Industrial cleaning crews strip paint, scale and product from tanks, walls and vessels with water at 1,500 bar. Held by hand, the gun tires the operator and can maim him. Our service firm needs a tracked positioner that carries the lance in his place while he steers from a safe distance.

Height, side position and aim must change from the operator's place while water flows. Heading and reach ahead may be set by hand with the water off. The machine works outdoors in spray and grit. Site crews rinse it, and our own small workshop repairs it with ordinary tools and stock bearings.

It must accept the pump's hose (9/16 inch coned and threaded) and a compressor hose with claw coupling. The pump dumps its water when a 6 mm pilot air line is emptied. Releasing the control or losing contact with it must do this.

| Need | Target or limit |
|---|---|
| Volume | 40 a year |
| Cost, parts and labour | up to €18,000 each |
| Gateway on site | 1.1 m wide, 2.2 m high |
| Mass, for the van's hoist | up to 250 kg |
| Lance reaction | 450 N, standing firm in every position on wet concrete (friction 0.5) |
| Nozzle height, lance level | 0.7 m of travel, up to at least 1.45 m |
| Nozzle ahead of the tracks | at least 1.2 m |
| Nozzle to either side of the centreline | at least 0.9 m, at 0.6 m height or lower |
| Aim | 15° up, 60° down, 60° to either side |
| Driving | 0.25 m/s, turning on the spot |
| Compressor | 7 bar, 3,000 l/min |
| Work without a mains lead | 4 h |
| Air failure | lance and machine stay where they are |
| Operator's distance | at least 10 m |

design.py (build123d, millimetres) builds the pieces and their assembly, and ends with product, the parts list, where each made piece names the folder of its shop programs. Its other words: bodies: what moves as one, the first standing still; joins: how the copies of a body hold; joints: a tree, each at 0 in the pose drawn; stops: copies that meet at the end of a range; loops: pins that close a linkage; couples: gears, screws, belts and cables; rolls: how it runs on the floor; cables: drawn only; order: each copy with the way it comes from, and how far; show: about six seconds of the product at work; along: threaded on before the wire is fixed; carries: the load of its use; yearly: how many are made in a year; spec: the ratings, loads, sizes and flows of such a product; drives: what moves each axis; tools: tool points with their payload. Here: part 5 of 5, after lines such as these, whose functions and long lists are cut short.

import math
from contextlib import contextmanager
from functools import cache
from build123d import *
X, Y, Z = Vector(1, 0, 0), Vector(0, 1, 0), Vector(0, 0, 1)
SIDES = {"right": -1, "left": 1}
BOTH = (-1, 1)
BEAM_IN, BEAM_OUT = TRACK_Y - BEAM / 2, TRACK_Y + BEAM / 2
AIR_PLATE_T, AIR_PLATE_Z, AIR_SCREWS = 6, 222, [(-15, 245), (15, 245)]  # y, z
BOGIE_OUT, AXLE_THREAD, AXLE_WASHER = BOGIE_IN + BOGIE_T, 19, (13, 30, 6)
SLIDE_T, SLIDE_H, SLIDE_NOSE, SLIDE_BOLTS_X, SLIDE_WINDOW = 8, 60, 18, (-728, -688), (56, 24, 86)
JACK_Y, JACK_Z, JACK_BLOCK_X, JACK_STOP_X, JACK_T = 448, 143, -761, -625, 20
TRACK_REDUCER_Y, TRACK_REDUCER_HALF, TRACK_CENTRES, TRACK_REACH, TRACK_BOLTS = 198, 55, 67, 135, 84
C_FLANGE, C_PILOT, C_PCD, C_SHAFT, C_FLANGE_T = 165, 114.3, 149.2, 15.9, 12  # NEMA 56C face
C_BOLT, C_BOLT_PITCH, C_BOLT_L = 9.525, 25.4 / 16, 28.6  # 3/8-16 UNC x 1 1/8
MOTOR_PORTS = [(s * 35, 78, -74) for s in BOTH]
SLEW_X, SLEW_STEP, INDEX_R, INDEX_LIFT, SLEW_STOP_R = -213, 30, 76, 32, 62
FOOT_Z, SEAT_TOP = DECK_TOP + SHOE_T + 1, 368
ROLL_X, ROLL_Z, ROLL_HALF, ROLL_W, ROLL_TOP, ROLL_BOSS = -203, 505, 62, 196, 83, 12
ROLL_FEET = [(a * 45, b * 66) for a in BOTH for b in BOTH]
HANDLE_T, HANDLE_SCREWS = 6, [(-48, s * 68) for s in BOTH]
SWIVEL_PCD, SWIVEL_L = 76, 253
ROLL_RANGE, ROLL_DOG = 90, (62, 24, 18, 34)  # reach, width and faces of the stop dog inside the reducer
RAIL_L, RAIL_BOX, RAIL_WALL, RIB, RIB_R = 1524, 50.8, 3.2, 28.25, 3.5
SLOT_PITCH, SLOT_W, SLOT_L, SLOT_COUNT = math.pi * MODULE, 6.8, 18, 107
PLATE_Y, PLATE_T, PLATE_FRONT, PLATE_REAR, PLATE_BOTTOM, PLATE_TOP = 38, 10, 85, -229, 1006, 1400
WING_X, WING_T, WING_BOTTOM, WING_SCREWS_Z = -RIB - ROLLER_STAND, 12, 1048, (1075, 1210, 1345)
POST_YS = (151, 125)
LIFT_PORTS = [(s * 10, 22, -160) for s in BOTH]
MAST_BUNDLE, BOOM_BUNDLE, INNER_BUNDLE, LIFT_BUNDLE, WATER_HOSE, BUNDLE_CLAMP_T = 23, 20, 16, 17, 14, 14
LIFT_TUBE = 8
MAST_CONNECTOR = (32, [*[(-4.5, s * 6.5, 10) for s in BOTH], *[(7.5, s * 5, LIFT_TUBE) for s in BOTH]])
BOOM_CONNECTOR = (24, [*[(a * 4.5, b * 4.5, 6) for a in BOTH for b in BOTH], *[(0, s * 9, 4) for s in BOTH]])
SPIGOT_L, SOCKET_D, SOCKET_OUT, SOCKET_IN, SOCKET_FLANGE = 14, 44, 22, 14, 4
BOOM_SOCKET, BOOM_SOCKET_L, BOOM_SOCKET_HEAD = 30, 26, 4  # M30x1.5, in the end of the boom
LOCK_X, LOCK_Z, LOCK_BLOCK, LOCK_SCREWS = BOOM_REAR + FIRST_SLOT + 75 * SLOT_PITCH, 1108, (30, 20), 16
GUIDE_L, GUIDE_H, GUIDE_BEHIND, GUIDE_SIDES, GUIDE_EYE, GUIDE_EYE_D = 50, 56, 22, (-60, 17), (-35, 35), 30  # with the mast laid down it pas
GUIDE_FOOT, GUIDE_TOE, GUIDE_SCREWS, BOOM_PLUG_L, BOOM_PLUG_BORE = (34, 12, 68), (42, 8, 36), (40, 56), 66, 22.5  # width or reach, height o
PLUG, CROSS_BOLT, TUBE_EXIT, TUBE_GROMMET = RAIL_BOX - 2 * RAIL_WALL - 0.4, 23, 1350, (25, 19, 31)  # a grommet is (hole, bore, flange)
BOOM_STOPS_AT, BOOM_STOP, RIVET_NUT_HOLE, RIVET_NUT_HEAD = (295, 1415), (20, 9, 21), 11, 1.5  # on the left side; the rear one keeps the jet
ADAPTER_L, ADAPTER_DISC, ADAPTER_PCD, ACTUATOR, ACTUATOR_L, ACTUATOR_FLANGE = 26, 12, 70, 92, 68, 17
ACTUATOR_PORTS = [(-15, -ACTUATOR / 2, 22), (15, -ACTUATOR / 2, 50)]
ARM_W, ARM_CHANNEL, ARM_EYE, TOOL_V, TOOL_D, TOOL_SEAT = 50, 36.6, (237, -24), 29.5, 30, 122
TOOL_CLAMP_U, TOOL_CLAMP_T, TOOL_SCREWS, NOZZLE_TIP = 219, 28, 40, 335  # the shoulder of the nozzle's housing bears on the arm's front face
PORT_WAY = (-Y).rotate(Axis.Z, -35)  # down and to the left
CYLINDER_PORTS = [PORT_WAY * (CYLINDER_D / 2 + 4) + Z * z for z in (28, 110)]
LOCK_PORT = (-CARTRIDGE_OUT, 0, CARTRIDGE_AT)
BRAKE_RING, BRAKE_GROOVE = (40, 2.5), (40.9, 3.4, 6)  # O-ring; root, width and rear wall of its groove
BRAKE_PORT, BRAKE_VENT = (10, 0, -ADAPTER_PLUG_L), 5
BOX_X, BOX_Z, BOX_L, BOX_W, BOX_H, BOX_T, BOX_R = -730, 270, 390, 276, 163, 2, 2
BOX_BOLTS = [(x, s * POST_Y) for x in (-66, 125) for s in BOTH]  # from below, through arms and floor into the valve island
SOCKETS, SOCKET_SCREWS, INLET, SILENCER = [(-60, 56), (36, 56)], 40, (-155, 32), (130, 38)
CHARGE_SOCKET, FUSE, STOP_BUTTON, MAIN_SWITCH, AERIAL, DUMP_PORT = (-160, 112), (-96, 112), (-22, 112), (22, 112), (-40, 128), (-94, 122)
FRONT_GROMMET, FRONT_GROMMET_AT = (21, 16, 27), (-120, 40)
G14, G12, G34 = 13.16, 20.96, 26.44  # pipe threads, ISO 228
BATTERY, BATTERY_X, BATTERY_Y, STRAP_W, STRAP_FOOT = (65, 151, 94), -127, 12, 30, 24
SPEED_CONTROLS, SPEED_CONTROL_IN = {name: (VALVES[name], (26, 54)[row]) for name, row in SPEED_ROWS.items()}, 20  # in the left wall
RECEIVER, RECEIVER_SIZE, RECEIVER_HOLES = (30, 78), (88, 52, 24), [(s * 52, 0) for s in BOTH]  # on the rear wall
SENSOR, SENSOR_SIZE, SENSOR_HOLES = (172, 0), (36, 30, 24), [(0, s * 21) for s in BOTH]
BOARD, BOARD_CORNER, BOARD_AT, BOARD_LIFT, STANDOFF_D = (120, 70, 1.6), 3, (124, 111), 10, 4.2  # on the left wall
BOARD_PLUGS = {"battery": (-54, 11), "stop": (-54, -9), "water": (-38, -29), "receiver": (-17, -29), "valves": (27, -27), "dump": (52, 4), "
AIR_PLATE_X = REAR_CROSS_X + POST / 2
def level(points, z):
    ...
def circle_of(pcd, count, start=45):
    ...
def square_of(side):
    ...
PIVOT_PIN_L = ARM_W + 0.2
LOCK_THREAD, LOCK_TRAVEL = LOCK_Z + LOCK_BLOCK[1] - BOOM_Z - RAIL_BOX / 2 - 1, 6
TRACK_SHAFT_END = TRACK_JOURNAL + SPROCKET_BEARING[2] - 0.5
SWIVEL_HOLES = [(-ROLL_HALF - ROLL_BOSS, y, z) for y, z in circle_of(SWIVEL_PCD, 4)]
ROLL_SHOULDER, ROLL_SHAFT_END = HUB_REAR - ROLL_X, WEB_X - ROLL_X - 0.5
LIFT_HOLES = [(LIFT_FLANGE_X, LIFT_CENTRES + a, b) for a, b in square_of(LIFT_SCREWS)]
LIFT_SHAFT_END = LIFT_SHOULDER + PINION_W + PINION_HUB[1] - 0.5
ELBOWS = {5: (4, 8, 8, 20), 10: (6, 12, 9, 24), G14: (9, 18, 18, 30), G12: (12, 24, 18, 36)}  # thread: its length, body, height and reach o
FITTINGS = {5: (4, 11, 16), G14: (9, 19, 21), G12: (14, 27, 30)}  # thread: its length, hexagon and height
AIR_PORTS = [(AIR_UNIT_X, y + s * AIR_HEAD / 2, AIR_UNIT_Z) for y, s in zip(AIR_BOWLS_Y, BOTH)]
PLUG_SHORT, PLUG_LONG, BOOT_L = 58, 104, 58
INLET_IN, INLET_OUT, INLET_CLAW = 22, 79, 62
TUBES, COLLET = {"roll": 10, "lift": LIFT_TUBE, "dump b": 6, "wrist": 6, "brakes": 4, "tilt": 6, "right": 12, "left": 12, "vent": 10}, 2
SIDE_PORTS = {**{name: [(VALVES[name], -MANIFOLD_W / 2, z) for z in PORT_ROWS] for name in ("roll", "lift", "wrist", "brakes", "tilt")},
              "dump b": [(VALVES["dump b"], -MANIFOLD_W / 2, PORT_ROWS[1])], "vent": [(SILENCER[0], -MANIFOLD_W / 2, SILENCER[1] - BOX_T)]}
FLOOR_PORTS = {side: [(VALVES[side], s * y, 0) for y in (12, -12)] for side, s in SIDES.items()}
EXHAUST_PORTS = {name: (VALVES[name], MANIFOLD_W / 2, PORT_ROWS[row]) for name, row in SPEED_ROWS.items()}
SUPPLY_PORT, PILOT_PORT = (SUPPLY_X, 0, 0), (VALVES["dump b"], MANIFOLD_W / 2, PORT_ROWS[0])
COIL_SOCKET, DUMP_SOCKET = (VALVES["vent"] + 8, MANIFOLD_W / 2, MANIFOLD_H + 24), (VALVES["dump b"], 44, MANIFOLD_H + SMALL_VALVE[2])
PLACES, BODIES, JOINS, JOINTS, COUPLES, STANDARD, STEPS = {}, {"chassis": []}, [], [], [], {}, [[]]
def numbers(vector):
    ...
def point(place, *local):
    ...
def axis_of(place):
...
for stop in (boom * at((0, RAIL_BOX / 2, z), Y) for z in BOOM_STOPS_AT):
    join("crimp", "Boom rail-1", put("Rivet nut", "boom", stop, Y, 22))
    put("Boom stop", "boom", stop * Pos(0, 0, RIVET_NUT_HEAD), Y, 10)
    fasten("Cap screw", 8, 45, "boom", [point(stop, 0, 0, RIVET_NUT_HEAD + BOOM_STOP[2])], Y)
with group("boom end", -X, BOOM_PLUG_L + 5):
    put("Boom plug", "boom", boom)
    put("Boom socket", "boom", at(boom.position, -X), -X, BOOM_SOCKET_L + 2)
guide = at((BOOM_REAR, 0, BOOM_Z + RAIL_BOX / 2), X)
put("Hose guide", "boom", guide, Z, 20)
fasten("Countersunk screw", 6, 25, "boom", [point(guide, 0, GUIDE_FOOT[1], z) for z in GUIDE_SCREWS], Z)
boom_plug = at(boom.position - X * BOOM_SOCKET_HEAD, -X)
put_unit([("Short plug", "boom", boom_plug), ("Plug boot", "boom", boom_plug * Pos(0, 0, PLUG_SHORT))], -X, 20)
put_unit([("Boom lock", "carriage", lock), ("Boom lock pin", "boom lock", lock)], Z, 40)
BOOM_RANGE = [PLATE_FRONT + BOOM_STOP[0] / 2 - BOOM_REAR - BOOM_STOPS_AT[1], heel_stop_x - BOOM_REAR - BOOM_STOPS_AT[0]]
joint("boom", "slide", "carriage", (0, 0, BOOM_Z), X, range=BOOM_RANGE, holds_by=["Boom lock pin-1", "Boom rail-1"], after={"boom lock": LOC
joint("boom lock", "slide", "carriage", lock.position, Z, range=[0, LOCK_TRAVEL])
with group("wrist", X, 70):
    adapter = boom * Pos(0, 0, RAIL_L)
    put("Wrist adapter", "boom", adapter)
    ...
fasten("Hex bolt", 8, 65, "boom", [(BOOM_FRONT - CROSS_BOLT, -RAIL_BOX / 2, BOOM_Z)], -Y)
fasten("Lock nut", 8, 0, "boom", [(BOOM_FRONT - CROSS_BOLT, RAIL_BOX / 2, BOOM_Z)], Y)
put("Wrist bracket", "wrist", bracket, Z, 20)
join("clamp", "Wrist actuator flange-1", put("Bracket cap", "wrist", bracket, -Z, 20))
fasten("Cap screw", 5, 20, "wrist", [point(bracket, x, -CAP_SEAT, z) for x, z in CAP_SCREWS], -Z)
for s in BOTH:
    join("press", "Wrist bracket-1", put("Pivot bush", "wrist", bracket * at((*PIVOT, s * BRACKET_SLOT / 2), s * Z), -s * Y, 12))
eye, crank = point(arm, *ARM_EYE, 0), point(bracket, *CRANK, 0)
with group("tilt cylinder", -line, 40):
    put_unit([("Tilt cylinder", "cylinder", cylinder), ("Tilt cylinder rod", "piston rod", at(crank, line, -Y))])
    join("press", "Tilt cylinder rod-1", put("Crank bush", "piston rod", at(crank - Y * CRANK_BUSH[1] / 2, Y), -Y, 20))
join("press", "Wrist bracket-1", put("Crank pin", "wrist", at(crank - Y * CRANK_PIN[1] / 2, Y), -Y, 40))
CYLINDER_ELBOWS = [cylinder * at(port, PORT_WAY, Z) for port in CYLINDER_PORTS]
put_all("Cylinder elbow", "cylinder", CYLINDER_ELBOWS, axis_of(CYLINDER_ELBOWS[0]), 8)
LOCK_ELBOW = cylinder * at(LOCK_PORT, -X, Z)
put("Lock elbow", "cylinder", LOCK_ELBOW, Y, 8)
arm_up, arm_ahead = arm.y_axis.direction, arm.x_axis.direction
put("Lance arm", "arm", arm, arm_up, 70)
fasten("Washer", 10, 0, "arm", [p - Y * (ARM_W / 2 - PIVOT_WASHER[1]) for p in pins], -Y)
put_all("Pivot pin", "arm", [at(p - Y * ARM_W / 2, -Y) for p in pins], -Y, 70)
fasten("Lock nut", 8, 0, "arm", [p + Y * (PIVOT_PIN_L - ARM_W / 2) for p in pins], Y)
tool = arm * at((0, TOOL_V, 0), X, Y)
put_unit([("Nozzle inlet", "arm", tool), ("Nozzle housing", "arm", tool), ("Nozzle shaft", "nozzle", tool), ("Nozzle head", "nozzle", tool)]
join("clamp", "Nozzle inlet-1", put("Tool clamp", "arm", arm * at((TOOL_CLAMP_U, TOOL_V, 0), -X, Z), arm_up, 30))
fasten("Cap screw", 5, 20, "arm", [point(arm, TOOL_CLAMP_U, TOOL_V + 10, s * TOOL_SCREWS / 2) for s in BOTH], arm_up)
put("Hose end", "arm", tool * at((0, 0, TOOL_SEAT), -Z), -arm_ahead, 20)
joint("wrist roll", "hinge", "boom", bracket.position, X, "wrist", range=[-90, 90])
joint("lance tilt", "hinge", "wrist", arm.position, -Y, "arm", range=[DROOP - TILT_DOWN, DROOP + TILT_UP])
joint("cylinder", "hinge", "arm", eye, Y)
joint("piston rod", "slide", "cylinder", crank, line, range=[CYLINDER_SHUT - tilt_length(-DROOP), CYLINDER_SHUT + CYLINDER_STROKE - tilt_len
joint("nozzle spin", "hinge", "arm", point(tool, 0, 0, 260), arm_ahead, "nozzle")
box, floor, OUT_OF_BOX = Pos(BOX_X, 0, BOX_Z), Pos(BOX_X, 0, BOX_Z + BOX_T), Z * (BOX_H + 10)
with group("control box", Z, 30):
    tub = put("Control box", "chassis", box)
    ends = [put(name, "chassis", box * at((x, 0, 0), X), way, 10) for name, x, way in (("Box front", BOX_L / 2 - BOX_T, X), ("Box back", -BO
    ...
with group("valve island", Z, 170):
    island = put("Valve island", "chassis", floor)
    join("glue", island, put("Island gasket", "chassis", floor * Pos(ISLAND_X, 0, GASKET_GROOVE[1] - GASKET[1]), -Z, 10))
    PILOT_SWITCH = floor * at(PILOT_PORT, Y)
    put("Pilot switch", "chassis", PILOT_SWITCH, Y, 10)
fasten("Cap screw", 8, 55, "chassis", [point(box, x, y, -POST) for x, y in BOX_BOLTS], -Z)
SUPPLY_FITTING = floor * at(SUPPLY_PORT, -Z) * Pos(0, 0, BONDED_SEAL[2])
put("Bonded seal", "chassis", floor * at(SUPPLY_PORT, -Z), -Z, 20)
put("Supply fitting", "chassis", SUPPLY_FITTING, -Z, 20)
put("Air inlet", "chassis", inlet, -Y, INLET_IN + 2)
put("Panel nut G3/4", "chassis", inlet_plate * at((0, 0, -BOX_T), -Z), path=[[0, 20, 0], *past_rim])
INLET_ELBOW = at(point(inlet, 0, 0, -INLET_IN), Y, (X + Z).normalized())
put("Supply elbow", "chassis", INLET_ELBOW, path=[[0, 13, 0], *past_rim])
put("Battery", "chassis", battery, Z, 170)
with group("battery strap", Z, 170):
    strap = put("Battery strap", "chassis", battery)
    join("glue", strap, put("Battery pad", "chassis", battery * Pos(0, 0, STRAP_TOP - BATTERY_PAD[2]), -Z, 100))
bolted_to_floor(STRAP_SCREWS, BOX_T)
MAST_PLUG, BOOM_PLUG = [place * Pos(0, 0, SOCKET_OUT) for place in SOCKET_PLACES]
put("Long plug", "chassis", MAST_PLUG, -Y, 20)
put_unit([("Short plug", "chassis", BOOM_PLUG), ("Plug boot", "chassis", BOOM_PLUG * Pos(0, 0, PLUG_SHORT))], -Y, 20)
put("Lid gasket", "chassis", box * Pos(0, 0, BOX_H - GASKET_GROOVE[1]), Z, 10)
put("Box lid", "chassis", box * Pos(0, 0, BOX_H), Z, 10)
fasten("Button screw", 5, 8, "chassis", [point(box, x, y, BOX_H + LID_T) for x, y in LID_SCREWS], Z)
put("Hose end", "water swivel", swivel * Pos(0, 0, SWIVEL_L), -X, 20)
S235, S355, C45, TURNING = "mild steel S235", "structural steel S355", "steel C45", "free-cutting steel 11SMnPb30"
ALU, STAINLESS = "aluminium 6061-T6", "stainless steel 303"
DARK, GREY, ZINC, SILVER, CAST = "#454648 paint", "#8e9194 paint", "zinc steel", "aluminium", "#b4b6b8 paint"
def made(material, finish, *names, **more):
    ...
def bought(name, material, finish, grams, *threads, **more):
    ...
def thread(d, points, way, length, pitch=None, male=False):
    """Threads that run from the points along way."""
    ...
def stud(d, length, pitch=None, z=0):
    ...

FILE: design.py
BEARING_STEEL = "bearing steel 100Cr6"
AIR_MOTOR = "reversible vane air motor, NEMA 56C, 1 kW, 3.1 N m at 3000 rpm, 5.7 N m stalled, 1300 l/min, 7 bar"
TRACK_REDUCER = "worm gearbox 100:1, 67 centres, NEMA 56C input, 170 N m running, 340 N m stalled, with bearings and lip seals"
ROLL_REDUCER = "part-turn double worm gearbox 1200:1, 83 and 33 centres, NEMA 56C input, 900 N m running, 1400 N m stalled, end stops 180 degrees apart, taper roller bearings, lip seals"
LIFT_REDUCER = "worm gearbox 60:1, size 40, 40 N m running, 80 N m stalled, with bearings and lip seals"
LIFT_MOTOR = "reversible vane air gearmotor with spring-applied brake, 0.2 kW, 1.4 N m at 1300 rpm, 2.2 N m stalled, 7 bar"
WRIST_ACTUATOR = "pneumatic rotary vane actuator, bore 84, 20 N m at 6 bar, 200 degrees, square output on a crossed-roller bearing for 3 kN and 150 N m of tilt, rear shaft 14 with flats"
CYLINDER = "round air cylinder 40 x 50, rod 16, rear eye and rod eye, 880 N push and 740 N pull at 7 bar, with a spring-applied clamping cartridge of 1000 N, released by 4 bar"
NOZZLE = "self-rotating waterjet nozzle, two 1 mm jets, 1500 bar, 49 l/min, 3000 rpm"
SWIVEL = "high-pressure water swivel, 90 degrees, 1500 bar"
INDEX_PIN = "ball lock pin 10 x 20, T handle, hardened stainless, 100 kN double shear"
BOOM_LOCK = "index plunger M12x1.5, long, pin 6, travel 6, with rest position"
SHORT_PLUG = "multi-tube air plug, 4 x 6 and 2 x 4 mm, keyed insert in a coupling ring, with boot"

PIECES = {
    **made(S235, DARK, "Front cross tube", "Rear cross tube", "Eye pad", "Box post", "Box arm", "Air unit plate", "Jack stop", "Pedestal tube", "Pedestal cheek", "Pedestal seat",
           "Handle plate", "Mast web", "Mast plate", "Top lug", "Outer slide plate", "Inner slide plate", "Side bearer", "Middle bearer", "Arm sleeve", "Tail tube", "Inlet plate"),
    **made(S355, DARK, "Slew shoe", "Mast hub"),
    **made(S235, "#5c5e60 paint", "Track beam"),
    **made(S235, GREY, "Deck", "Idler plate", "Idler rib", "Bogie rail", "Pedestal foot", "Jack block", "Beam boss"),
    **made(C45, ZINC, "Road axle", "Idler shaft", "Beam sleeve"),
    **made(C45, "blackened steel", "Sprocket", "Sprocket sleeve", "Sprocket bush", "Slew barrel"),
    **made("alloy steel 42CrMo4", "blackened steel", "King post"),
    **made(S235, ZINC, "Axle tube", "Wheel spacer", "Idler spacer", "King spacer", "Idler wheel", "Boom stop"),
    **made("brass C360", "brass", "Eccentric bush"),
    **made("phosphor bronze", "bronze", "Brake cone"),
    **made(STAINLESS, "stainless steel", "End washer", "V roller", "Boom axle", "Roller collar", "Wing post"),
    **made("stainless steel 420", "stainless steel", "Lift pinion"),
    **made(ALU, "#434446 anodised aluminium", "Mast rail", "Boom rail"),
    **made(ALU, SILVER, "Road wheel", "Reducer spacer", "Idler housing", "Pedestal cap", "Handle clamp", "Rail clamp", "Top spacer", "Carriage plate", "Drive wing", "Guide wing", "Carriage spacer", "Lock block", "Lift housing",
           "Wing gusset", "Roller tab", "Lift cover", "Window frame", "Boom plug", "Hose guide", "Wrist adapter", "Wrist bracket", "Bracket cap", "Lance arm", "Tool clamp"),
    **made(ALU, "#2a2a2c anodised aluminium", "Lift clamp", "Lift stop"),
    **made("aluminium 5052-H32", "#38393b paint", "Control box", "Box front", "Box back", "Box rim", "Box lid", "Battery strap"),
    **made("foam", "black rubber", "Lid gasket", "Island gasket", "Battery pad"),
    **made("FR4", "green plastic", "Valve board"),
    **{name: {"bought": size, "finish": "brass" if name == "Nut M8" else "stainless steel"} for name, size in STANDARD.items()},
    "End screw": bought("countersunk socket screw M10 x 25, A2, with nylon locking patch DIN 267-28", "stainless steel 304", "stainless steel", 18, stud(10, 18.8, z=-6.2)),
    "Motor bolt": bought("hexagon bolt 3/8-16 UNC x 1 1/8, A2", "stainless steel 304", "stainless steel", 23, stud(C_BOLT, C_BOLT_L, C_BOLT_PITCH)),
    "Pivot pin": bought("shoulder screw 10 x 50, M8, ISO 7379, stainless", "stainless steel 303", "stainless steel", 45, stud(8, 10.2, z=-PIVOT_PIN_L - 2.8)),
    "Shoe pin": bought("hardened dowel pin 10 m6 x 24, steel, ISO 8734", BEARING_STEEL, "ground steel", 15),
    "Crank pin": bought("hardened dowel pin 8 m6 x 35, stainless, ISO 8734", "stainless steel 420", "ground steel", 14),
    "Rivet nut": bought("blind rivet nut M8, flat head, sheet 3-5.5, steel", "zinc steel", ZINC, 7.3, thread(8, [(0, 0, -11)], -Z, 8)),
    "Slew seal": bought("rotary shaft seal 50 x 72 x 8, type AS, NBR", "rubber NBR", "black rubber", 37),
    **{f"Bearing 6203 {part} ring": {"bought": "BEARING 6203", "finish": finish} for part, finish in (("inner", "steel"), ("outer", "black rubber"))},
    "Bearing 3002 inner ring": bought("double-row angular contact ball bearing 3002-2RS, 15 x 32 x 13", BEARING_STEEL, "steel", 15),
    "Bearing 3002 outer ring": bought("double-row angular contact ball bearing 3002-2RS, 15 x 32 x 13", BEARING_STEEL, "black rubber", 29),
    "Bearing 6207 inner ring": bought("ball bearing 6207-2RS C3, 35 x 72 x 17", BEARING_STEEL, "steel", 80),
    "Bearing 6207 outer ring": bought("ball bearing 6207-2RS C3, 35 x 72 x 17", BEARING_STEEL, "black rubber", 210),
    "Bearing 2206 inner ring": bought("self-aligning ball bearing 2206-2RS, 30 x 62 x 20", BEARING_STEEL, "steel", 80),
    "Bearing 2206 outer ring": bought("self-aligning ball bearing 2206-2RS, 30 x 62 x 20", BEARING_STEEL, "black rubber", 180),
    "Taper bearing cup": bought("taper roller bearing 30207, 35 x 72 x 18.25", BEARING_STEEL, "ground steel", 106),
    "Taper bearing cone": bought("taper roller bearing 30207, 35 x 72 x 18.25", BEARING_STEEL, "ground steel", 214),
    "Circlip 32": bought("bore circlip DIN 472 32 x 1.2, groove 33.7 x 1.3", "stainless spring steel 301", "stainless steel", 2.2),
    "Circlip 40": bought("bore circlip DIN 472 40 x 1.75, groove 42.5 x 1.85", "spring steel", "blackened steel", 4.7),
    "Sprocket key": bought("parallel key DIN6885 B 8 x 7 x 20", C45, "steel", 9),
    "Mast key": bought("parallel key DIN6885 B 10 x 8 x 90", C45, "steel", 56),
    "Pinion key": bought("parallel key DIN6885 B 5 x 5 x 20", C45, "steel", 4),
    "Axle washer": bought("thick washer DIN 7349, 13 x 30 x 6", "stainless steel 304", "stainless steel", 27),
    "Pinion washer": bought("large washer 5.3 x 20 x 1.5", "stainless steel 304", "stainless steel", 3.4),
    "Crank bush": bought("plain bush 8 x 10 x 16, plastic", "acetal (POM)", "black plastic", 0.6),
    "Pivot bush": bought("plain bush 10 x 12 x 9, plastic", "acetal (POM)", "black plastic", 0.5),
    "Standoff": {"bought": "STANDOFF M3x10", "finish": "stainless steel"},
    "Eye bolt": bought("eye bolt DIN580 M10, 230 kg, steel C15E, zinc-plated", "forged steel C15E", ZINC, 93, stud(10, 17)),
    "Index pin": bought(INDEX_PIN, "stainless steel 420", "stainless steel", 28),
    "Index pin handle": bought(INDEX_PIN, "PA6", "black plastic", 8),
    "Index pin button": bought(INDEX_PIN, ALU, "#2436b0 paint", 1),
    "Index pin ring": bought(INDEX_PIN, "stainless steel 304", "stainless steel", 2),
    "Boom lock": bought(BOOM_LOCK, TURNING, ZINC, 20, stud(12, LOCK_THREAD, 1.5)),
    "Boom lock pin": bought(BOOM_LOCK, C45, "black plastic", 18),
    "Rubber track": bought("rubber track 180 wide, 60 steel links of 41.2, steel cord, guide horns 20 high", "rubber NR", "#2c2d2f rubber", 17000),
    "Air motor": bought(AIR_MOTOR, "cast iron", "#b3c9d2 paint", 5000, thread(C_BOLT, circle_of(C_PCD, 4), -Z, 20, C_BOLT_PITCH), thread(G14, MOTOR_PORTS, -Y, 10)),
    "Air motor rotor": bought(AIR_MOTOR, C45, "steel", 1300),
    "Track reducer": bought(TRACK_REDUCER, "aluminium A356", CAST, 5200, *[thread(10, level(square_of(TRACK_BOLTS), s * TRACK_REDUCER_HALF), -s * Z, 22) for s in BOTH]),
    "Track reducer worm": bought(TRACK_REDUCER, "case-hardening steel 16MnCr5", "steel", 800),
    "Track reducer output": bought(TRACK_REDUCER, C45, "steel", 3900, thread(10, [(0, 0, TRACK_SHAFT_END)], -Z, 24)),
    "Roll reducer": bought(ROLL_REDUCER, "aluminium A356", CAST, 12000, thread(12, level(ROLL_FEET, SEAT_TOP - ROLL_Z), Z, 22), thread(8, level(HANDLE_SCREWS, ROLL_TOP), -Z, 18), thread(6, SWIVEL_HOLES, X, 14)),
    "Roll reducer first worm": bought(ROLL_REDUCER, "case-hardening steel 16MnCr5", "steel", 400),
    "Roll reducer second worm": bought(ROLL_REDUCER, "case-hardening steel 16MnCr5", "steel", 1500),
    "Roll reducer output": bought(ROLL_REDUCER, "alloy steel 42CrMo4", "steel", 6300, thread(10, [(0, 0, ROLL_SHAFT_END)], -Z, 24)),
    "Lift reducer": bought(LIFT_REDUCER, "aluminium A380", "#1f66c4 paint", 750, thread(5, LIFT_HOLES, X, 10)),
    "Lift reducer cap": bought(LIFT_REDUCER, "rubber NBR", "black rubber", 6),
    "Lift reducer worm": bought(LIFT_REDUCER, "case-hardening steel 16MnCr5", "steel", 160),
    "Lift reducer output": bought(LIFT_REDUCER, C45, "steel", 520, thread(5, [(0, 0, LIFT_SHAFT_END)], -Z, 14)),
    "Lift motor": bought(LIFT_MOTOR, "stainless steel 304", CAST, 800, thread(10, LIFT_PORTS, -Y, 7, 1)),
    "Lift motor rotor": bought(LIFT_MOTOR, C45, "steel", 300),
    "Wrist actuator": bought(WRIST_ACTUATOR, ALU, "#a9b0b5 paint", 1150, thread(6, circle_of(ADAPTER_PCD, 4, 0), Z, 15), thread(10, ACTUATOR_PORTS, Y, 7, 1)),
    "Wrist actuator flange": bought(WRIST_ACTUATOR, "aluminium 7075-T6", SILVER, 480),
    "Flow control": bought("one-way flow control valve M10x1, 6 mm tube", "brass CW617N", "nickel", 55, stud(10, 6, 1)),
    "Brake spring": bought("disc spring DIN 2093 C, 28 x 14.2 x 0.8, 1.8 high when free, 800 N at 1.05", "spring steel", "blackened steel", 2.9),
    "Brake ring": {"bought": f"ORING {BRAKE_RING[0]}x{BRAKE_RING[1]}", "material": "rubber NBR", "finish": "black rubber"},
    "Tilt cylinder": bought(CYLINDER, ALU, SILVER, 680, thread(5, CYLINDER_PORTS, -PORT_WAY, 5), thread(5, [LOCK_PORT], X, 5)),
    "Tilt cylinder rod": bought(CYLINDER, "stainless steel 304", "stainless steel", 370),
    "Nozzle inlet": bought(NOZZLE, "stainless steel 316", "stainless steel", 480, thread(14.3, [(0, 0, TOOL_SEAT)], Z, 15, 1.41), stud(26, 11, 1.5, 244)),
    "Nozzle housing": bought(NOZZLE, "phosphor bronze", "#a88b5c paint", 290, thread(26, [(0, 0, 233)], Z, 14, 1.5)),
    "Nozzle shaft": bought(NOZZLE, "stainless steel 316", "stainless steel", 260),
    "Nozzle head": bought(NOZZLE, "stainless steel 316", "#38393b paint", 330),
    "Hose end": bought("swaged hose end 9/16-18 coned and threaded, DN8, 1500 bar", "stainless steel 316", "stainless steel", 90, stud(14.3, 14, 1.41)),
    "Water swivel": bought(SWIVEL, "stainless steel 316", "stainless steel", 2200),
    "Water swivel spindle": bought(SWIVEL, "stainless steel 316", "stainless steel", 750, thread(14.3, [(0, 0, SWIVEL_L)], -Z, 15, 1.41)),
    "Motor elbow": bought("all-brass air elbow, G1/4 male to 12 mm tube, 16 bar", "brass CW617N", "nickel", 45, stud(G14, ELBOWS[G14][0])),
    "Supply elbow": bought("all-brass air elbow, G1/2 male to 16 mm tube, 16 bar", "brass CW617N", "nickel", 95, stud(G12, ELBOWS[G12][0])),
    "Tube elbow": bought("all-brass air elbow, M10x1 male to 8 mm tube, 16 bar", "brass CW617N", "nickel", 20, stud(10, 6, 1)),
    "Cylinder elbow": bought("one-way flow control elbow, meter-out, M5 male to 6 mm tube, 10 bar", "PBT-GF30", "black plastic", 4, stud(5, 4)),
    "Lock elbow": bought("air elbow, M5 male to 4 mm tube, 10 bar", "PBT-GF30", "black plastic", 3, stud(5, 4)),
    "Brake fitting": bought("all-brass air connector, M5 male to 4 mm tube, 16 bar", "brass CW617N", "nickel", 6, stud(5, FITTINGS[5][0])),
    "Motor fitting": bought("all-brass air connector, G1/4 male to 10 mm tube, 16 bar", "brass CW617N", "nickel", 22, stud(G14, FITTINGS[G14][0])),
    "Bonded seal": bought("bonded seal G 1/2, 21.54 x 28.58 x 2.49, steel and NBR", "zinc steel", ZINC, 4),
    "Supply fitting": bought("all-brass air connector, G1/2 male to 16 mm tube, 16 bar", "brass CW617N", "nickel", 65, stud(G12, FITTINGS[G12][0])),
    "Air unit": bought("filter-regulator and lubricator G1/2, 4500 l/min, metal bowls, 10 bar, wall bracket", "aluminium A380", "#3c3d3f paint", 1450, *[thread(G12, [p], -s * Y, 14) for p, s in zip(AIR_PORTS, BOTH)],
                       thread(6, [(AIR_PLATE_X + AIR_PLATE_T, y, z) for y, z in AIR_SCREWS], X, 13)),
    **{name: bought(f"multi-tube air socket, {tubes} mm, keyed, square flange", "brass CW617N", "brass", 280, thread(d, [(0, 0, SOCKET_OUT)], -Z, SPIGOT_L, 1.5), thread(4, level(square_of(SOCKET_SCREWS), -BOX_T), -Z, SOCKET_FLANGE))
       for name, tubes, d in (("Mast socket", "2 x 10 and 2 x 8", MAST_CONNECTOR[0]), ("Tube socket", "4 x 6 and 2 x 4", BOOM_CONNECTOR[0]))},
    "Boom socket": bought("multi-tube air socket, 4 x 6 and 2 x 4 mm, keyed, screw-in body", "brass CW617N", "nickel", 120, stud(BOOM_SOCKET, BOOM_SOCKET_L, 1.5), thread(BOOM_CONNECTOR[0], [(0, 0, BOOM_SOCKET_HEAD)], -Z, SPIGOT_L, 1.5)),
    "Long plug": bought("multi-tube air plug, 2 x 10 and 2 x 8 mm, keyed insert in a coupling ring, with back shell", ALU, "#2530a8 paint", 190, stud(MAST_CONNECTOR[0], SPIGOT_L, 1.5)),
    "Short plug": bought(SHORT_PLUG, ALU, "#2530a8 paint", 130, stud(BOOM_CONNECTOR[0], SPIGOT_L, 1.5)),
    "Plug boot": bought(SHORT_PLUG, "rubber EPDM", "#d6372e rubber", 25),
    "Air inlet": bought("claw coupling on an elbow and a G3/4 bulkhead with G1/2 female, 16 bar", "cast steel", ZINC, 760, stud(G34, INLET_IN), thread(G12, [(0, 0, -INLET_IN)], Z, 14)),
    "Silencer": bought("sintered bronze exhaust silencer, M16 bulkhead", "sintered bronze", "bronze", 110, stud(16, 12, 1.5)),
    "Speed control": bought("exhaust throttle with silencer, knob and lock ring, M22 bulkhead, 12 mm tube, 0 to 2500 l/min in 12 turns", ALU, SILVER, 70, stud(22, 12, 1.5)),
    "Pilot switch": bought("pressure switch M10x1, closes at 2 bar, 24 V 0.5 A", "brass CW617N", "nickel", 35, stud(10, 7, 1)),
    "Box vent": bought("snap-in umbrella relief valve and breather for a 46 mm hole, 2 mm panel, opens at 20 mbar", "rubber NBR", "black rubber", 9),
    "Charge socket": bought("charging socket, two pins, M16, IP67, with cap, 24 V 10 A", "PA6", "black plastic", 12, stud(16, 12, 1.5)),
    "Motion sensor": bought("inclination and yaw-rate sensor, gyro-compensated, 0.1 degree, serial output, 12 V 0.25 W", "PA6", "black plastic", 45),
    "Dump port": bought("bulkhead air union M16x1.5, 6 mm tube, 10 bar", "brass CW617N", "nickel", 30, stud(16, 12, 1.5)),
    "Aerial": bought("puck aerial 2.4 GHz, M16 through-hole, IP67", "ASA", "black plastic", 45, stud(16, 12, 1.5)),
    "Stop button": bought("emergency stop button 22 mm, 40 mm head, twist release, 1 NC, 24 V 6 A", "PA6", "red plastic", 60, stud(22, 12, 1.5)),
    "Main switch": bought("selector switch 22 mm, off-on, 24 V 6 A", "PA6", "black plastic", 45, stud(22, 12, 1.5)),
    **{f"Panel nut {name}": bought(f"panel nut {size}", "brass C360", "nickel", grams, thread(d, [(0, 0, 0)], Z, 5, pitch))
       for name, size, d, pitch, grams in (("M16", "M16x1.5", 16, 1.5, 9), ("M22", "M22x1.5", 22, 1.5, 11), ("G3/4", "G3/4", G34, None, 14))},
    "Fuse holder": bought("panel fuse holder 6.3 x 32, M16, IP67, with 4 A fuse", "PA6", "black plastic", 16, stud(16, 12, 1.5)),
    **{f"{name} grommet": bought(f"tapered push-in rubber grommet for a {d} mm hole, {d} x {bore}, {wall} mm panel", "rubber EPDM", "black rubber", grams)
       for name, (d, bore, _), wall, grams in (("Front", FRONT_GROMMET, BOX_T, 2.5), ("Boom", TUBE_GROMMET, 3, 3))},
    "Battery": bought("sealed lead battery 12 V 7 Ah, 151 x 65 x 94", "ABS", "black plastic", 2200),
    "Valve island": bought("pneumatic valve island: 5/3 exhaust-centre valves with exhausts of their own, three 26 wide of 2000 l/min and one 18 wide of 700, two regulator plates; 15 wide: two 5/3 closed-centre, "
                           "one double 3/2, two 3/2 in series; a G1/2 vent valve of 4000 l/min; 12 V 1.2 W coils, 10 bar", ALU, SILVER, 4200,
                           thread(G12, [SUPPLY_PORT], Z, 16), thread(10, [PILOT_PORT], -Y, 9, 1), thread(8, BOX_BOLTS, Z, 18)),
    "Receiver": bought("radio remote control receiver 2.4 GHz, serial output, two monitored stop relays in series and a monitored water relay, 4 A, 5 V 0.5 W", "ABS", "#d8a816 plastic", 160),
}
for name, threads in {
    "Road axle": thread(12, [(0, 0, BOGIE_OUT - 1)], Z, AXLE_THREAD, male=True) + stud(12, AXLE_THREAD, z=1 - BOGIE_OUT),
    "Wing post": stud(6, 8, z=-2) + stud(8, 6, z=26),
    "Jack block": thread(16, [(JACK_Y - BEAM_OUT - SLIDE_T, 0, 0)], Z, JACK_T),
    "Drive wing": thread(6, [(y, PLATE_TOP, WING_T / 2) for y in POST_YS], -Y, 12),
    "Boom plug": thread(BOOM_SOCKET, [(0, 0, 0)], Z, BOOM_SOCKET_L + 2.5, 1.5),
    "Lock block": thread(12, [(0, 0, 0)], Z, LOCK_BLOCK[1], 1.5),
    "Wrist adapter": thread(5, [BRAKE_PORT], Z, 7),
}.items():
    PIECES[name]["threads"] = threads


def cable(d, finish, *through):
    """Each point is (body, where) or (body, where, heading)."""
    return {"d": d, "finish": finish, "through": [[body, *[numbers(Vector(v)) for v in rest]] for body, *rest in through]}


def mouth(body, place, x=0, z=0, leaving=True):
    """A tube's end in a fitting: along the place's x if x is given, else along its z."""
    way = place.x_axis.direction if x else axis_of(place)
    return body, point(place, x, 0, z), way if leaving else -way


def elbow(body, place, size, leaving=True):
    return mouth(body, place, ELBOWS[size][3], ELBOWS[size][2], leaving)


def route(body, *points):
    return [(body, p) for p in points]


def in_box(x, y, z, *heading):
    return "chassis", point(box, x, y, z), *heading


def on_island(port, heading):
    return in_box(port[0], port[1], BOX_T + port[2], heading)


def on_receiver(x, leaving=True):
    """In its upper edge."""
    return "chassis", point(receiver, x, RECEIVER_SIZE[1] / 2, RECEIVER_SIZE[2] - 6), Z if leaving else -Z


def on_board(plug, heading, x=0, y=0, z=5):
    return "chassis", point(board, BOARD_PLUGS[plug][0] + x, BOARD_PLUGS[plug][1] + y, BOARD[2] + z), heading


BLACK, RED, BLUE, YELLOW, GREEN = "#262628 rubber", "#d8372f plastic", "#2f74d0 plastic", "#e3d51e plastic", "#2fb83a plastic"
GUIDE_HOLE = point(guide, *GUIDE_EYE, -GUIDE_BEHIND - GUIDE_L / 2)
BUNDLE_END, LIFT_END = HANDLE_GRIP - Y * BUNDLE_CLAMP_T / 2, LIFT_GRIP - Y * BUNDLE_CLAMP_T / 2
LIFT_START, BOOM_END = Vector(-290, -60, 660), Vector(345, 0, 999)
BOX_SIDE, BOX_FRONT, BOX_REAR = BOX_W / 2, BOX_L / 2, -BOX_L / 2
TRACK_LOOPS = {-1: [(-713, 54, 165), (-732, 44, 101)], 1: [(-632, 57, 173), (-613, 45, 111)]}
SLEEVE, LIFT_SLEEVE = 9, LIFT_TUBE + 3  # the black guards over the ends of the cylinder's and the lift's tubes

# Water, 1500 bar: the pump's hose ends at the swivel; the blue hose runs on to the nozzle.
# Air, 7 bar, 2600 l/min with both tracks running: claw coupling, 16 mm tube, G1/2 filter-regulator and lubricator, 16 mm tube, vent valve and valve island.
#   5/3 valves "right", "left": 12 mm tubes from the manifold's underside to the track motors.
#   5/3 valves "roll", "lift": mast socket, mast bundle; red and blue 10 mm tubes to the roll motor; lift bundle, yellow and green 8 mm tubes to the lift motor, whose air also frees its brake.
#     Regulator plates of 5.5 and 6 bar keep the stall torque on the end stops under what the two reducers bear.
#   These four empty both lines in their centre, so that the lift brake falls in. Each exhausts by a speed control of its own in the left wall, which sets its axis
#     from about a tenth of its speed upward and leaves the stall force and the other axes' pressure as they are.
#   5/3 valves "wrist", "tilt", closed in their centre: front socket, boom bundle, boom socket, bundle inside the boom; red and black 6 mm tubes to the flow controls of actuator and cylinder.
#   Double 3/2 valve "brakes": two 4 mm tubes by the same way, to the wrist's brake and the cylinder's lock. Each has air only while its own axis is moved.
#   3/2 valves "dump a" and "dump b", in series: pilot air to the port in the rear wall, for the pump's dump valve. Either one empties the pilot line, which the pilot switch watches.
#   The vent valve and the small valves exhaust by the silencer in the right wall. A leak inside the box leaves by the vent in its floor.
# 12 V, 7 Ah battery: 4 A fuse in the wall, charging socket, main switch, J1 of the valve board, which has a 2.5 A fuse of its own.
#   Coil rail, 12 V, 1.7 A with all 17 coils on: from J1 through the stop button and the receiver's stop relays (J2) to J3; 15 MOSFETs switch the coils of axes, brakes and vent; multi-core cable from J3 to the island.
#     Without it the 5/3 valves centre, the vent valve empties the island, both brakes and the lock fall in and the dump valve opens.
#     The relays open on the stop button or the dead-man lever of the transmitter, which is sold with the receiver and left out, and when the radio is lost.
#   Water rail, 12 V, 0.2 A: from the coil rail through the receiver's water relay (J8), which only the transmitter's water trigger closes, to J7; one MOSFET for each dump coil; cable from J7 to the island.
#     The controller reads this rail, both MOSFETs' drains and the pilot switch (J9). It opens the two valves in turn at each stop, and gives no more water after a reading that disagrees.
#   12 V, 0.02 A on J6: motion sensor, on a serial line. The controller takes its zero when the water comes on and whenever the tracks stop, so a slope or a start doesn't count.
#     It dumps the water if the standing crawler then tips by 1.5 degrees or turns by 2, and at 10 degrees of slope; letting go of the water trigger resets it.
#   5 V, 0.12 A from U1: controller, and the receiver on J4; coaxial cable from the receiver to the aerial. No axis has an encoder; all but the tracks end on stops.
# The loops are as long as the worst pose asks (lift up, boom back, mast laid down to the left and slewed), with their bends: water hose 3620 for 3550, which slides in the guide;
# boom bundle 2300 for 2120; lift bundle 1610 for 1460; the cylinder's tubes 535 for 465 and 445 for 385, its lock's 410 for 375. Their slack lies behind and to the sides
CABLES = [
    cable(WATER_HOSE, BLUE, mouth("water swivel", swivel, z=SWIVEL_L + 90), ("turret", (-916, -16, 468), (-1, -0.1, -0.15)), ("carriage", (-1497, -56, 504), (-0.8, 0.05, 0.65)),
          ("carriage", (-1602, -24, 768), (0.1, 0.1, 1)), ("boom", GUIDE_HOLE, (1, -0.03, 0.2)), *route("boom", (-1027, -36, 1157)), ("carriage", (-150, 0, 1251), (1, 0, 0.03)),
          ("carriage", (58, 0, 1246), (1, 0, -0.11)), *route("wrist", (328, 0, 1196)), mouth("arm", tool, z=TOOL_SEAT - 90)),
    cable(MAST_BUNDLE, BLACK, mouth("chassis", MAST_PLUG, z=PLUG_LONG), *route("chassis", (-819, -331, 348), (-878, -331, 406), (-888, -257, 469), (-858, -122, 505)),
          *route("turret", (-772, 62, 511), (-579, 149, 538), (-460, 205, 560), (-372, 185, 590), (-336, 105, 609)), ("turret", HANDLE_GRIP + Y * 20, -Y), ("turret", BUNDLE_END, -Y)),
    cable(BOOM_BUNDLE, BLACK, mouth("chassis", BOOM_PLUG, z=PLUG_SHORT + BOOT_L), ("chassis", (-766, -432, 379), (-0.75, -0.55, 0.4)), ("chassis", (-1116, -392, 483), (-0.95, 0.35, 0)),
          ("carriage", (-1789, -94, 557), (-0.6, 0.35, 0.75)), ("carriage", (-1778, 9, 894), (0.6, 0.15, 0.75)), mouth("boom", boom_plug, z=PLUG_SHORT + BOOT_L, leaving=False)),
    cable(LIFT_BUNDLE, BLACK, ("turret", LIFT_START, Z), *route("turret", (-312, -18, 780), (-378, 73, 852)),
          *route("carriage", (-455, 179, 882), (-534, 280, 921), (-598, 355, 1011), (-606, 371, 1141), (-541, 334, 1250), (-440, 274, 1314), (-328, 203, 1342), (-225, 116, 1346), (-149, 6, 1339)),
          ("carriage", LIFT_GRIP + Y * BUNDLE_CLAMP_T, -Y), ("carriage", LIFT_END, -Y)),
    cable(INNER_BUNDLE, BLACK, ("boom", point(boom, 0, 0, BOOM_SOCKET_L), X), ("boom", point(boom, 0, 0, BOOM_PLUG_L + 20), X), ("boom", point(boom, 0, -11, BOOM_STOPS_AT[0]), X),
          ("boom", point(boom, -10, 0, TUBE_EXIT - 60), X), ("boom", point(boom, RAIL_BOX / 2 - 1, 0, TUBE_EXIT), (0.4, 0, -0.9)), *route("boom", (262, 0, 1006)), ("boom", BOOM_END, X)),
    cable(4, BLACK, ("boom", point(boom, -14, -7, TUBE_EXIT - 60), X), ("boom", point(boom, -2, -8, BOOM_STOPS_AT[1] - 10)), mouth("boom", BRAKE_FITTING, z=FITTINGS[5][2], leaving=False)),
    cable(10, RED, ("turret", BUNDLE_END + Vector(-3.5, 0, 5), -Y), *route("turret", (-338, -120, 612), (-366, -215, 575)), mouth("turret", ROLL_FITTINGS[0], z=FITTINGS[G14][2], leaving=False)),
    cable(10, BLUE, ("turret", BUNDLE_END + Vector(-3.5, 0, -5), -Y), *route("turret", (-350, -75, 604), (-370, -145, 572)), mouth("turret", ROLL_FITTINGS[1], z=FITTINGS[G14][2], leaving=False)),
]
for s, colour, lift_elbow in zip(BOTH, (YELLOW, GREEN), LIFT_ELBOWS):
    guard, aside = point(lift_elbow, 78 + s * 8, 0, 25 - s * 4), s * (LIFT_TUBE / 2 + 0.2)
    CABLES += [cable(LIFT_TUBE, colour, ("turret", BUNDLE_END + Vector(6, 0, -aside), -Y), ("turret", LIFT_START - Y * aside, Z)),
               cable(LIFT_TUBE, colour, ("carriage", LIFT_END - Z * aside, -Y), ("carriage", LIFT_END + Vector(-40, s * 4 - 40, -s * 5), (-1, 0, -0.1)), ("carriage", guard, (-1, 0, -0.4))),
               cable(LIFT_SLEEVE, BLACK, ("carriage", guard, (-1, 0, -0.4)), elbow("carriage", lift_elbow, 10, leaving=False))]
for s, colour, valve in zip(BOTH, (BLACK, RED), FLOW_CONTROLS):
    CABLES.append(cable(6, colour, ("boom", BOOM_END + Vector(0, s * 3.2, 3.2), X), mouth("boom", valve, 28, 19, leaving=False)))
GUARDS = [("cylinder", (716, 0, 1036), (1, 0.75, 0.25)), ("cylinder", (578, 109, 1033), (1, -0.8, 0.55))]
CABLES += [
    cable(6, BLACK, ("boom", BOOM_END + Vector(0, -3.2, -3.2), X), *route("boom", (456, -68, 1009)), *route("wrist", (505, -113, 1022), (569, -131, 1026), (630, -107, 1019)), GUARDS[0]),
    cable(6, RED, ("boom", BOOM_END + Vector(0, 3.2, -3.2), X), *route("wrist", (438, 57, 986), (474, 99, 983)), *route("arm", (519, 126, 1002)), GUARDS[1]),
    cable(4, BLACK, ("boom", BOOM_END + Y * 7.5, X), *route("wrist", (466, 108, 980), (513, 138, 997)), *route("arm", (604, 108, 1068)), elbow("cylinder", LOCK_ELBOW, 5, leaving=False)),
    *[cable(SLEEVE, BLACK, guard, elbow("cylinder", place, 5, leaving=False)) for guard, place in zip(GUARDS, CYLINDER_ELBOWS)],
    cable(16, BLACK, elbow("chassis", INLET_ELBOW, G12), in_box(-50, -110, 96, X), in_box(50, -118, 94, (1, 0, -0.1)), in_box(BOX_FRONT - 8, *FRONT_GROMMET_AT, X), in_box(BOX_FRONT + 10, *FRONT_GROMMET_AT, X),
          elbow("chassis", AIR_ELBOWS[0], G12, leaving=False)),
    cable(16, BLACK, elbow("chassis", AIR_ELBOWS[1], G12), *route("chassis", (-454, 55, 161), (-439, 31, 105), (-460, -14, 72), (-519, -34, 67), (-590, -14, 104)),
          mouth("chassis", SUPPLY_FITTING, z=FITTINGS[G12][2], leaving=False)),
    cable(10, BLACK, on_island(SIDE_PORTS["vent"][0], -Y), in_box(SILENCER[0], 12 - BOX_SIDE, SILENCER[1], -Y)),
    cable(6, BLUE, on_island(SIDE_PORTS["dump b"][0], -Y), in_box(-14, -92, 76, (-0.25, 0, 1)), in_box(-70, *DUMP_PORT, -X), in_box(BOX_REAR + 12, *DUMP_PORT, -X)),
    *[cable(12, BLACK, on_island(EXHAUST_PORTS[name], Y), mouth("chassis", place, z=-SPEED_CONTROL_IN)) for name, place in SPEED_PLACES.items()],
]
for side, s in SIDES.items():  # each hangs in a loop, which follows the slide
    for port, motor_elbow, (x, y, z), drop in zip(FLOOR_PORTS[side], TRACK_ELBOWS[s], TRACK_LOOPS[s], (222, 180)):
        CABLES.append(cable(TUBES[side], BLACK, on_island(port, -Z), ("chassis", (BOX_X + port[0], port[1], drop), -Z), ("chassis", (x, s * y, z)), elbow("chassis", motor_elbow, G14, leaving=False)))
for name, (x, z), colours, spots in (("roll", SOCKETS[0], (BLUE, RED), MAST_CONNECTOR[1][:2]), ("lift", SOCKETS[0], (GREEN, YELLOW), MAST_CONNECTOR[1][2:]), ("wrist", SOCKETS[1], (BLACK, RED), BOOM_CONNECTOR[1][:2]),
                                     ("tilt", SOCKETS[1], (BLACK, RED), BOOM_CONNECTOR[1][2:4]), ("brakes", SOCKETS[1], (BLACK, BLACK), BOOM_CONNECTOR[1][4:])):
    CABLES += [cable(d, colour, on_island(port, -Y), in_box(x + a, SOCKET_IN - BOX_SIDE, z + b, -Y)) for port, colour, (a, b, d) in zip(SIDE_PORTS[name], colours, spots)]
PLUS_BLADE, MINUS_BLADE = [in_box(BATTERY_X + s * 24.5, BATTERY_Y + 64, BOX_T + BATTERY[2] + 5, Z) for s in (1, -1)]
SWITCH_Y = BOX_SIDE - 42

CABLES += [
    cable(2.5, RED, PLUS_BLADE, in_box(FUSE[0] - 3, SWITCH_Y, FUSE[1] + 2, Y)),
    cable(2.5, RED, in_box(FUSE[0] + 3, SWITCH_Y, FUSE[1], -Y), in_box(-90, 80, 124), in_box(-78, 88, 141), in_box(-56, 100, 136, X), in_box(-22, 92, 134), in_box(2, 72, 126), in_box(MAIN_SWITCH[0] - 4, SWITCH_Y, MAIN_SWITCH[1], Y)),
    cable(2.5, RED, in_box(MAIN_SWITCH[0] + 4, SWITCH_Y, MAIN_SWITCH[1], -Y), in_box(36, 82, 116, X), in_box(47, 102, 122, Y), on_board("battery", X, y=2.5)),
    cable(2.5, BLACK, MINUS_BLADE, in_box(-128, 84, 140), in_box(-66, 106, 142, X), in_box(24, 116, 138), on_board("battery", X, y=-2.5)),
    cable(2.5, RED, in_box(FUSE[0] + 1, SWITCH_Y, FUSE[1] + 6, -Y), in_box(-122, 84, 130, -X), in_box(CHARGE_SOCKET[0] + 3, BOX_SIDE - 20, CHARGE_SOCKET[1], Y)),
    cable(2.5, BLACK, MINUS_BLADE, in_box(-159, 95, 119), in_box(CHARGE_SOCKET[0] - 3, BOX_SIDE - 20, CHARGE_SOCKET[1], Y)),
    cable(2, YELLOW, in_box(STOP_BUTTON[0] + 4, SWITCH_Y, STOP_BUTTON[1], -Y), in_box(-6, 84, 102), in_box(22, 108, 92), on_board("stop", X, y=2.5)),
    cable(2, YELLOW, in_box(STOP_BUTTON[0] - 4, SWITCH_Y, STOP_BUTTON[1], -Y), in_box(-36, 70, 142), in_box(-100, 46, 146, -X), on_receiver(18, leaving=False)),
    cable(2, YELLOW, on_receiver(25), in_box(-100, 54, 150, X), in_box(-46, 80, 150), in_box(-40, 112, 104), in_box(-10, 120, 86, X), in_box(34, 121, 90), on_board("stop", X, y=-2.5)),
    cable(4, YELLOW, on_receiver(-4), in_box(-100, 22, 148, X), in_box(-20, 40, 142), in_box(40, 92, 140), in_box(58, 102, 96, -Z), in_box(73, 112, 64), on_board("water", Z, y=-4)),
    cable(4, BLACK, on_receiver(-14), in_box(-100, 12, 148, X), in_box(20, 26, 140), in_box(96, 66, 124), in_box(107, 94, 90), on_board("receiver", Y, z=7)),
    cable(3, BLACK, on_receiver(-34), in_box(-160, -20, 130), in_box(-168, -38, 130), in_box(BOX_REAR + 12, *AERIAL, -X)),
    cable(8, BLACK, on_board("valves", -Y, z=9), on_island(COIL_SOCKET, -Y)),
    cable(4, BLACK, on_board("dump", -Y, z=7), in_box(140, 70, 124), in_box(30, 44, 126, -X), on_island(DUMP_SOCKET, -Z)),
    cable(3, BLACK, on_board("pilot", -Y, z=7), in_box(184, 104, 108, -Z), in_box(130, 104, 62, -X), in_box(60, 102, 70), in_box(4, 114, 32), mouth("chassis", PILOT_SWITCH, z=28, leaving=False)),
    cable(4, BLACK, on_board("sensor", -Y, z=7), in_box(SENSOR[0], 40, 116), in_box(*SENSOR, BOX_T + SENSOR_SIZE[2], -Z)),
]

product = {
    "name": "Tracked hydroblasting lance positioner",
    "yearly": 40,
    "pieces": PIECES,
    "bodies": BODIES,
    "joins": JOINS,
    "joints": JOINTS,
    "couples": COUPLES,
    "loops": [{"between": ["piston rod", "wrist"], "at": numbers(crank), "axis": [0, 1, 0]}],
    "stops": [
        *[{"joint": "mast slew", "at": s * SLEW_STEP, "between": [foot, slew_stop]} for s in BOTH],
        *[{"joint": "mast roll", "at": s * ROLL_RANGE, "between": ["Roll reducer output-1", "Roll reducer-1"]} for s in BOTH],
        {"joint": "lift", "at": LIFT_RANGE[0], "between": ["Drive wing-1", "Lift stop-1"]},
        {"joint": "lift", "at": LIFT_RANGE[1], "between": ["Carriage plate-1", "Top spacer-1"]},
        {"joint": "boom", "at": BOOM_RANGE[0], "between": ["Boom stop-2", "Carriage plate-2"]},
        {"joint": "boom", "at": BOOM_RANGE[1], "between": ["Boom stop-1", "Carriage plate-2"]},
    ],
    # The sprockets drive the tracks, and only those touch the floor
    "rolls": {"along": [1, 0, 0], "wheels": [["right sprocket", "Sprocket-1"], ["left sprocket", "Sprocket-2"]]},
    # Peak is the stall torque through the worms. The tracks have their rated torque up to 110 degrees a second and about 110 N m at full speed; turning on the spot takes 64.
    "drives": [
        *[{"joint": f"{side} sprocket", "by": [f"Air motor-{k + 1}", f"Air motor rotor-{k + 1}"], "rated": 150, "peak": 250, "speed": 165} for k, side in enumerate(SIDES)],
        {"joint": "mast roll", "by": ["Air motor-3", "Air motor rotor-3"], "rated": 850, "peak": 1290, "speed": 10},
        {"joint": "lift", "by": ["Lift motor-1", "Lift motor rotor-1"], "rated": 800, "peak": 1080, "speed": 100, "brake": True},
        {"joint": "wrist roll", "by": ["Wrist actuator-1", "Wrist actuator flange-1"], "rated": 20, "peak": 23, "speed": 60, "brake": True},
        {"joint": "lance tilt", "by": ["Tilt cylinder-1", "Tilt cylinder rod-1"], "rated": 17, "peak": 30, "speed": 45, "brake": True},  # rated: pulling at the end of the range, where the lock holds 24 and the jet turns 13
    ],
    "tools": [{"on": "Nozzle head-1", "at": numbers(point(tool, 0, 0, NOZZLE_TIP)), "payload_kg": 1.5}],  # the filled hose; the jet's thrust stands under carries
    # Load chart, for a floor of friction 0.5: thrust, where it may be used, least factor against tipping, friction that the tracks then need.
    #   220 N (0.7 mm jets): every pose; 2.1; 0.45
    #   290 N (0.8 mm jets): mast upright and not slewed, or boom no further out than drawn; 1.6; 0.47
    #   450 N (1 mm jets): mast upright and not slewed, boom right back, lift no higher than drawn; 1.5; 0.42
    # Outside it 450 N can skid the crawler (1.2 needed) and nearly tip it (1.06); the motion sensor then dumps the water. The pieces bear 450 N in every pose.
    "carries": [{"on": ["Nozzle head-1"], "newtons": 450, "way": numbers(-arm_ahead)}],
    "cables": CABLES,
    "order": STEPS[0],
    "show": [
        {"move": {"roll": 300, "index pin": INDEX_LIFT, "boom lock": LOCK_TRAVEL}, "seconds": 0.9},
        {"move": {"mast slew": SLEW_STEP, "boom": 40 * SLOT_PITCH}, "seconds": 0.8},
        {"move": {"mast slew": 0, "lift": 440, "lance tilt": 25}, "seconds": 1},
        {"move": {"index pin": 0, "boom lock": 0, "nozzle spin": 360}, "seconds": 0.3},
        {"move": {"mast roll": 50, "wrist roll": 70, "lance tilt": -45, "nozzle spin": 1440}, "seconds": 1.1},
        {"move": {"mast roll": -50, "wrist roll": -70, "lift": -150, "lance tilt": 20, "nozzle spin": 2880}, "seconds": 1.6},
        {"move": {"mast roll": 0, "wrist roll": 0, "lift": 0, "lance tilt": 0, "nozzle spin": 3600}, "seconds": 1},
    ],
    "spec": {
        "grams": 207000,
        "volts": 12,
        "flows": [
            {"of": "water", "bar": 1500, "in": numbers(point(swivel, 22, 0, 50)), "out": numbers(point(swivel, 0, 0, SWIVEL_L + 30)), "bore": 4},
            {"of": "water", "bar": 1500, "in": numbers(point(tool, 0, 0, TOOL_SEAT - 30)), "out": numbers(point(tool, 13, 0, NOZZLE_TIP - 2)), "bore": 0.9},
            {"of": "air", "bar": 7, "in": numbers(Vector(AIR_PORTS[0]) + Y * 18), "out": numbers(Vector(AIR_PORTS[1]) - Y * 18), "bore": 12},
        ],
    },
}
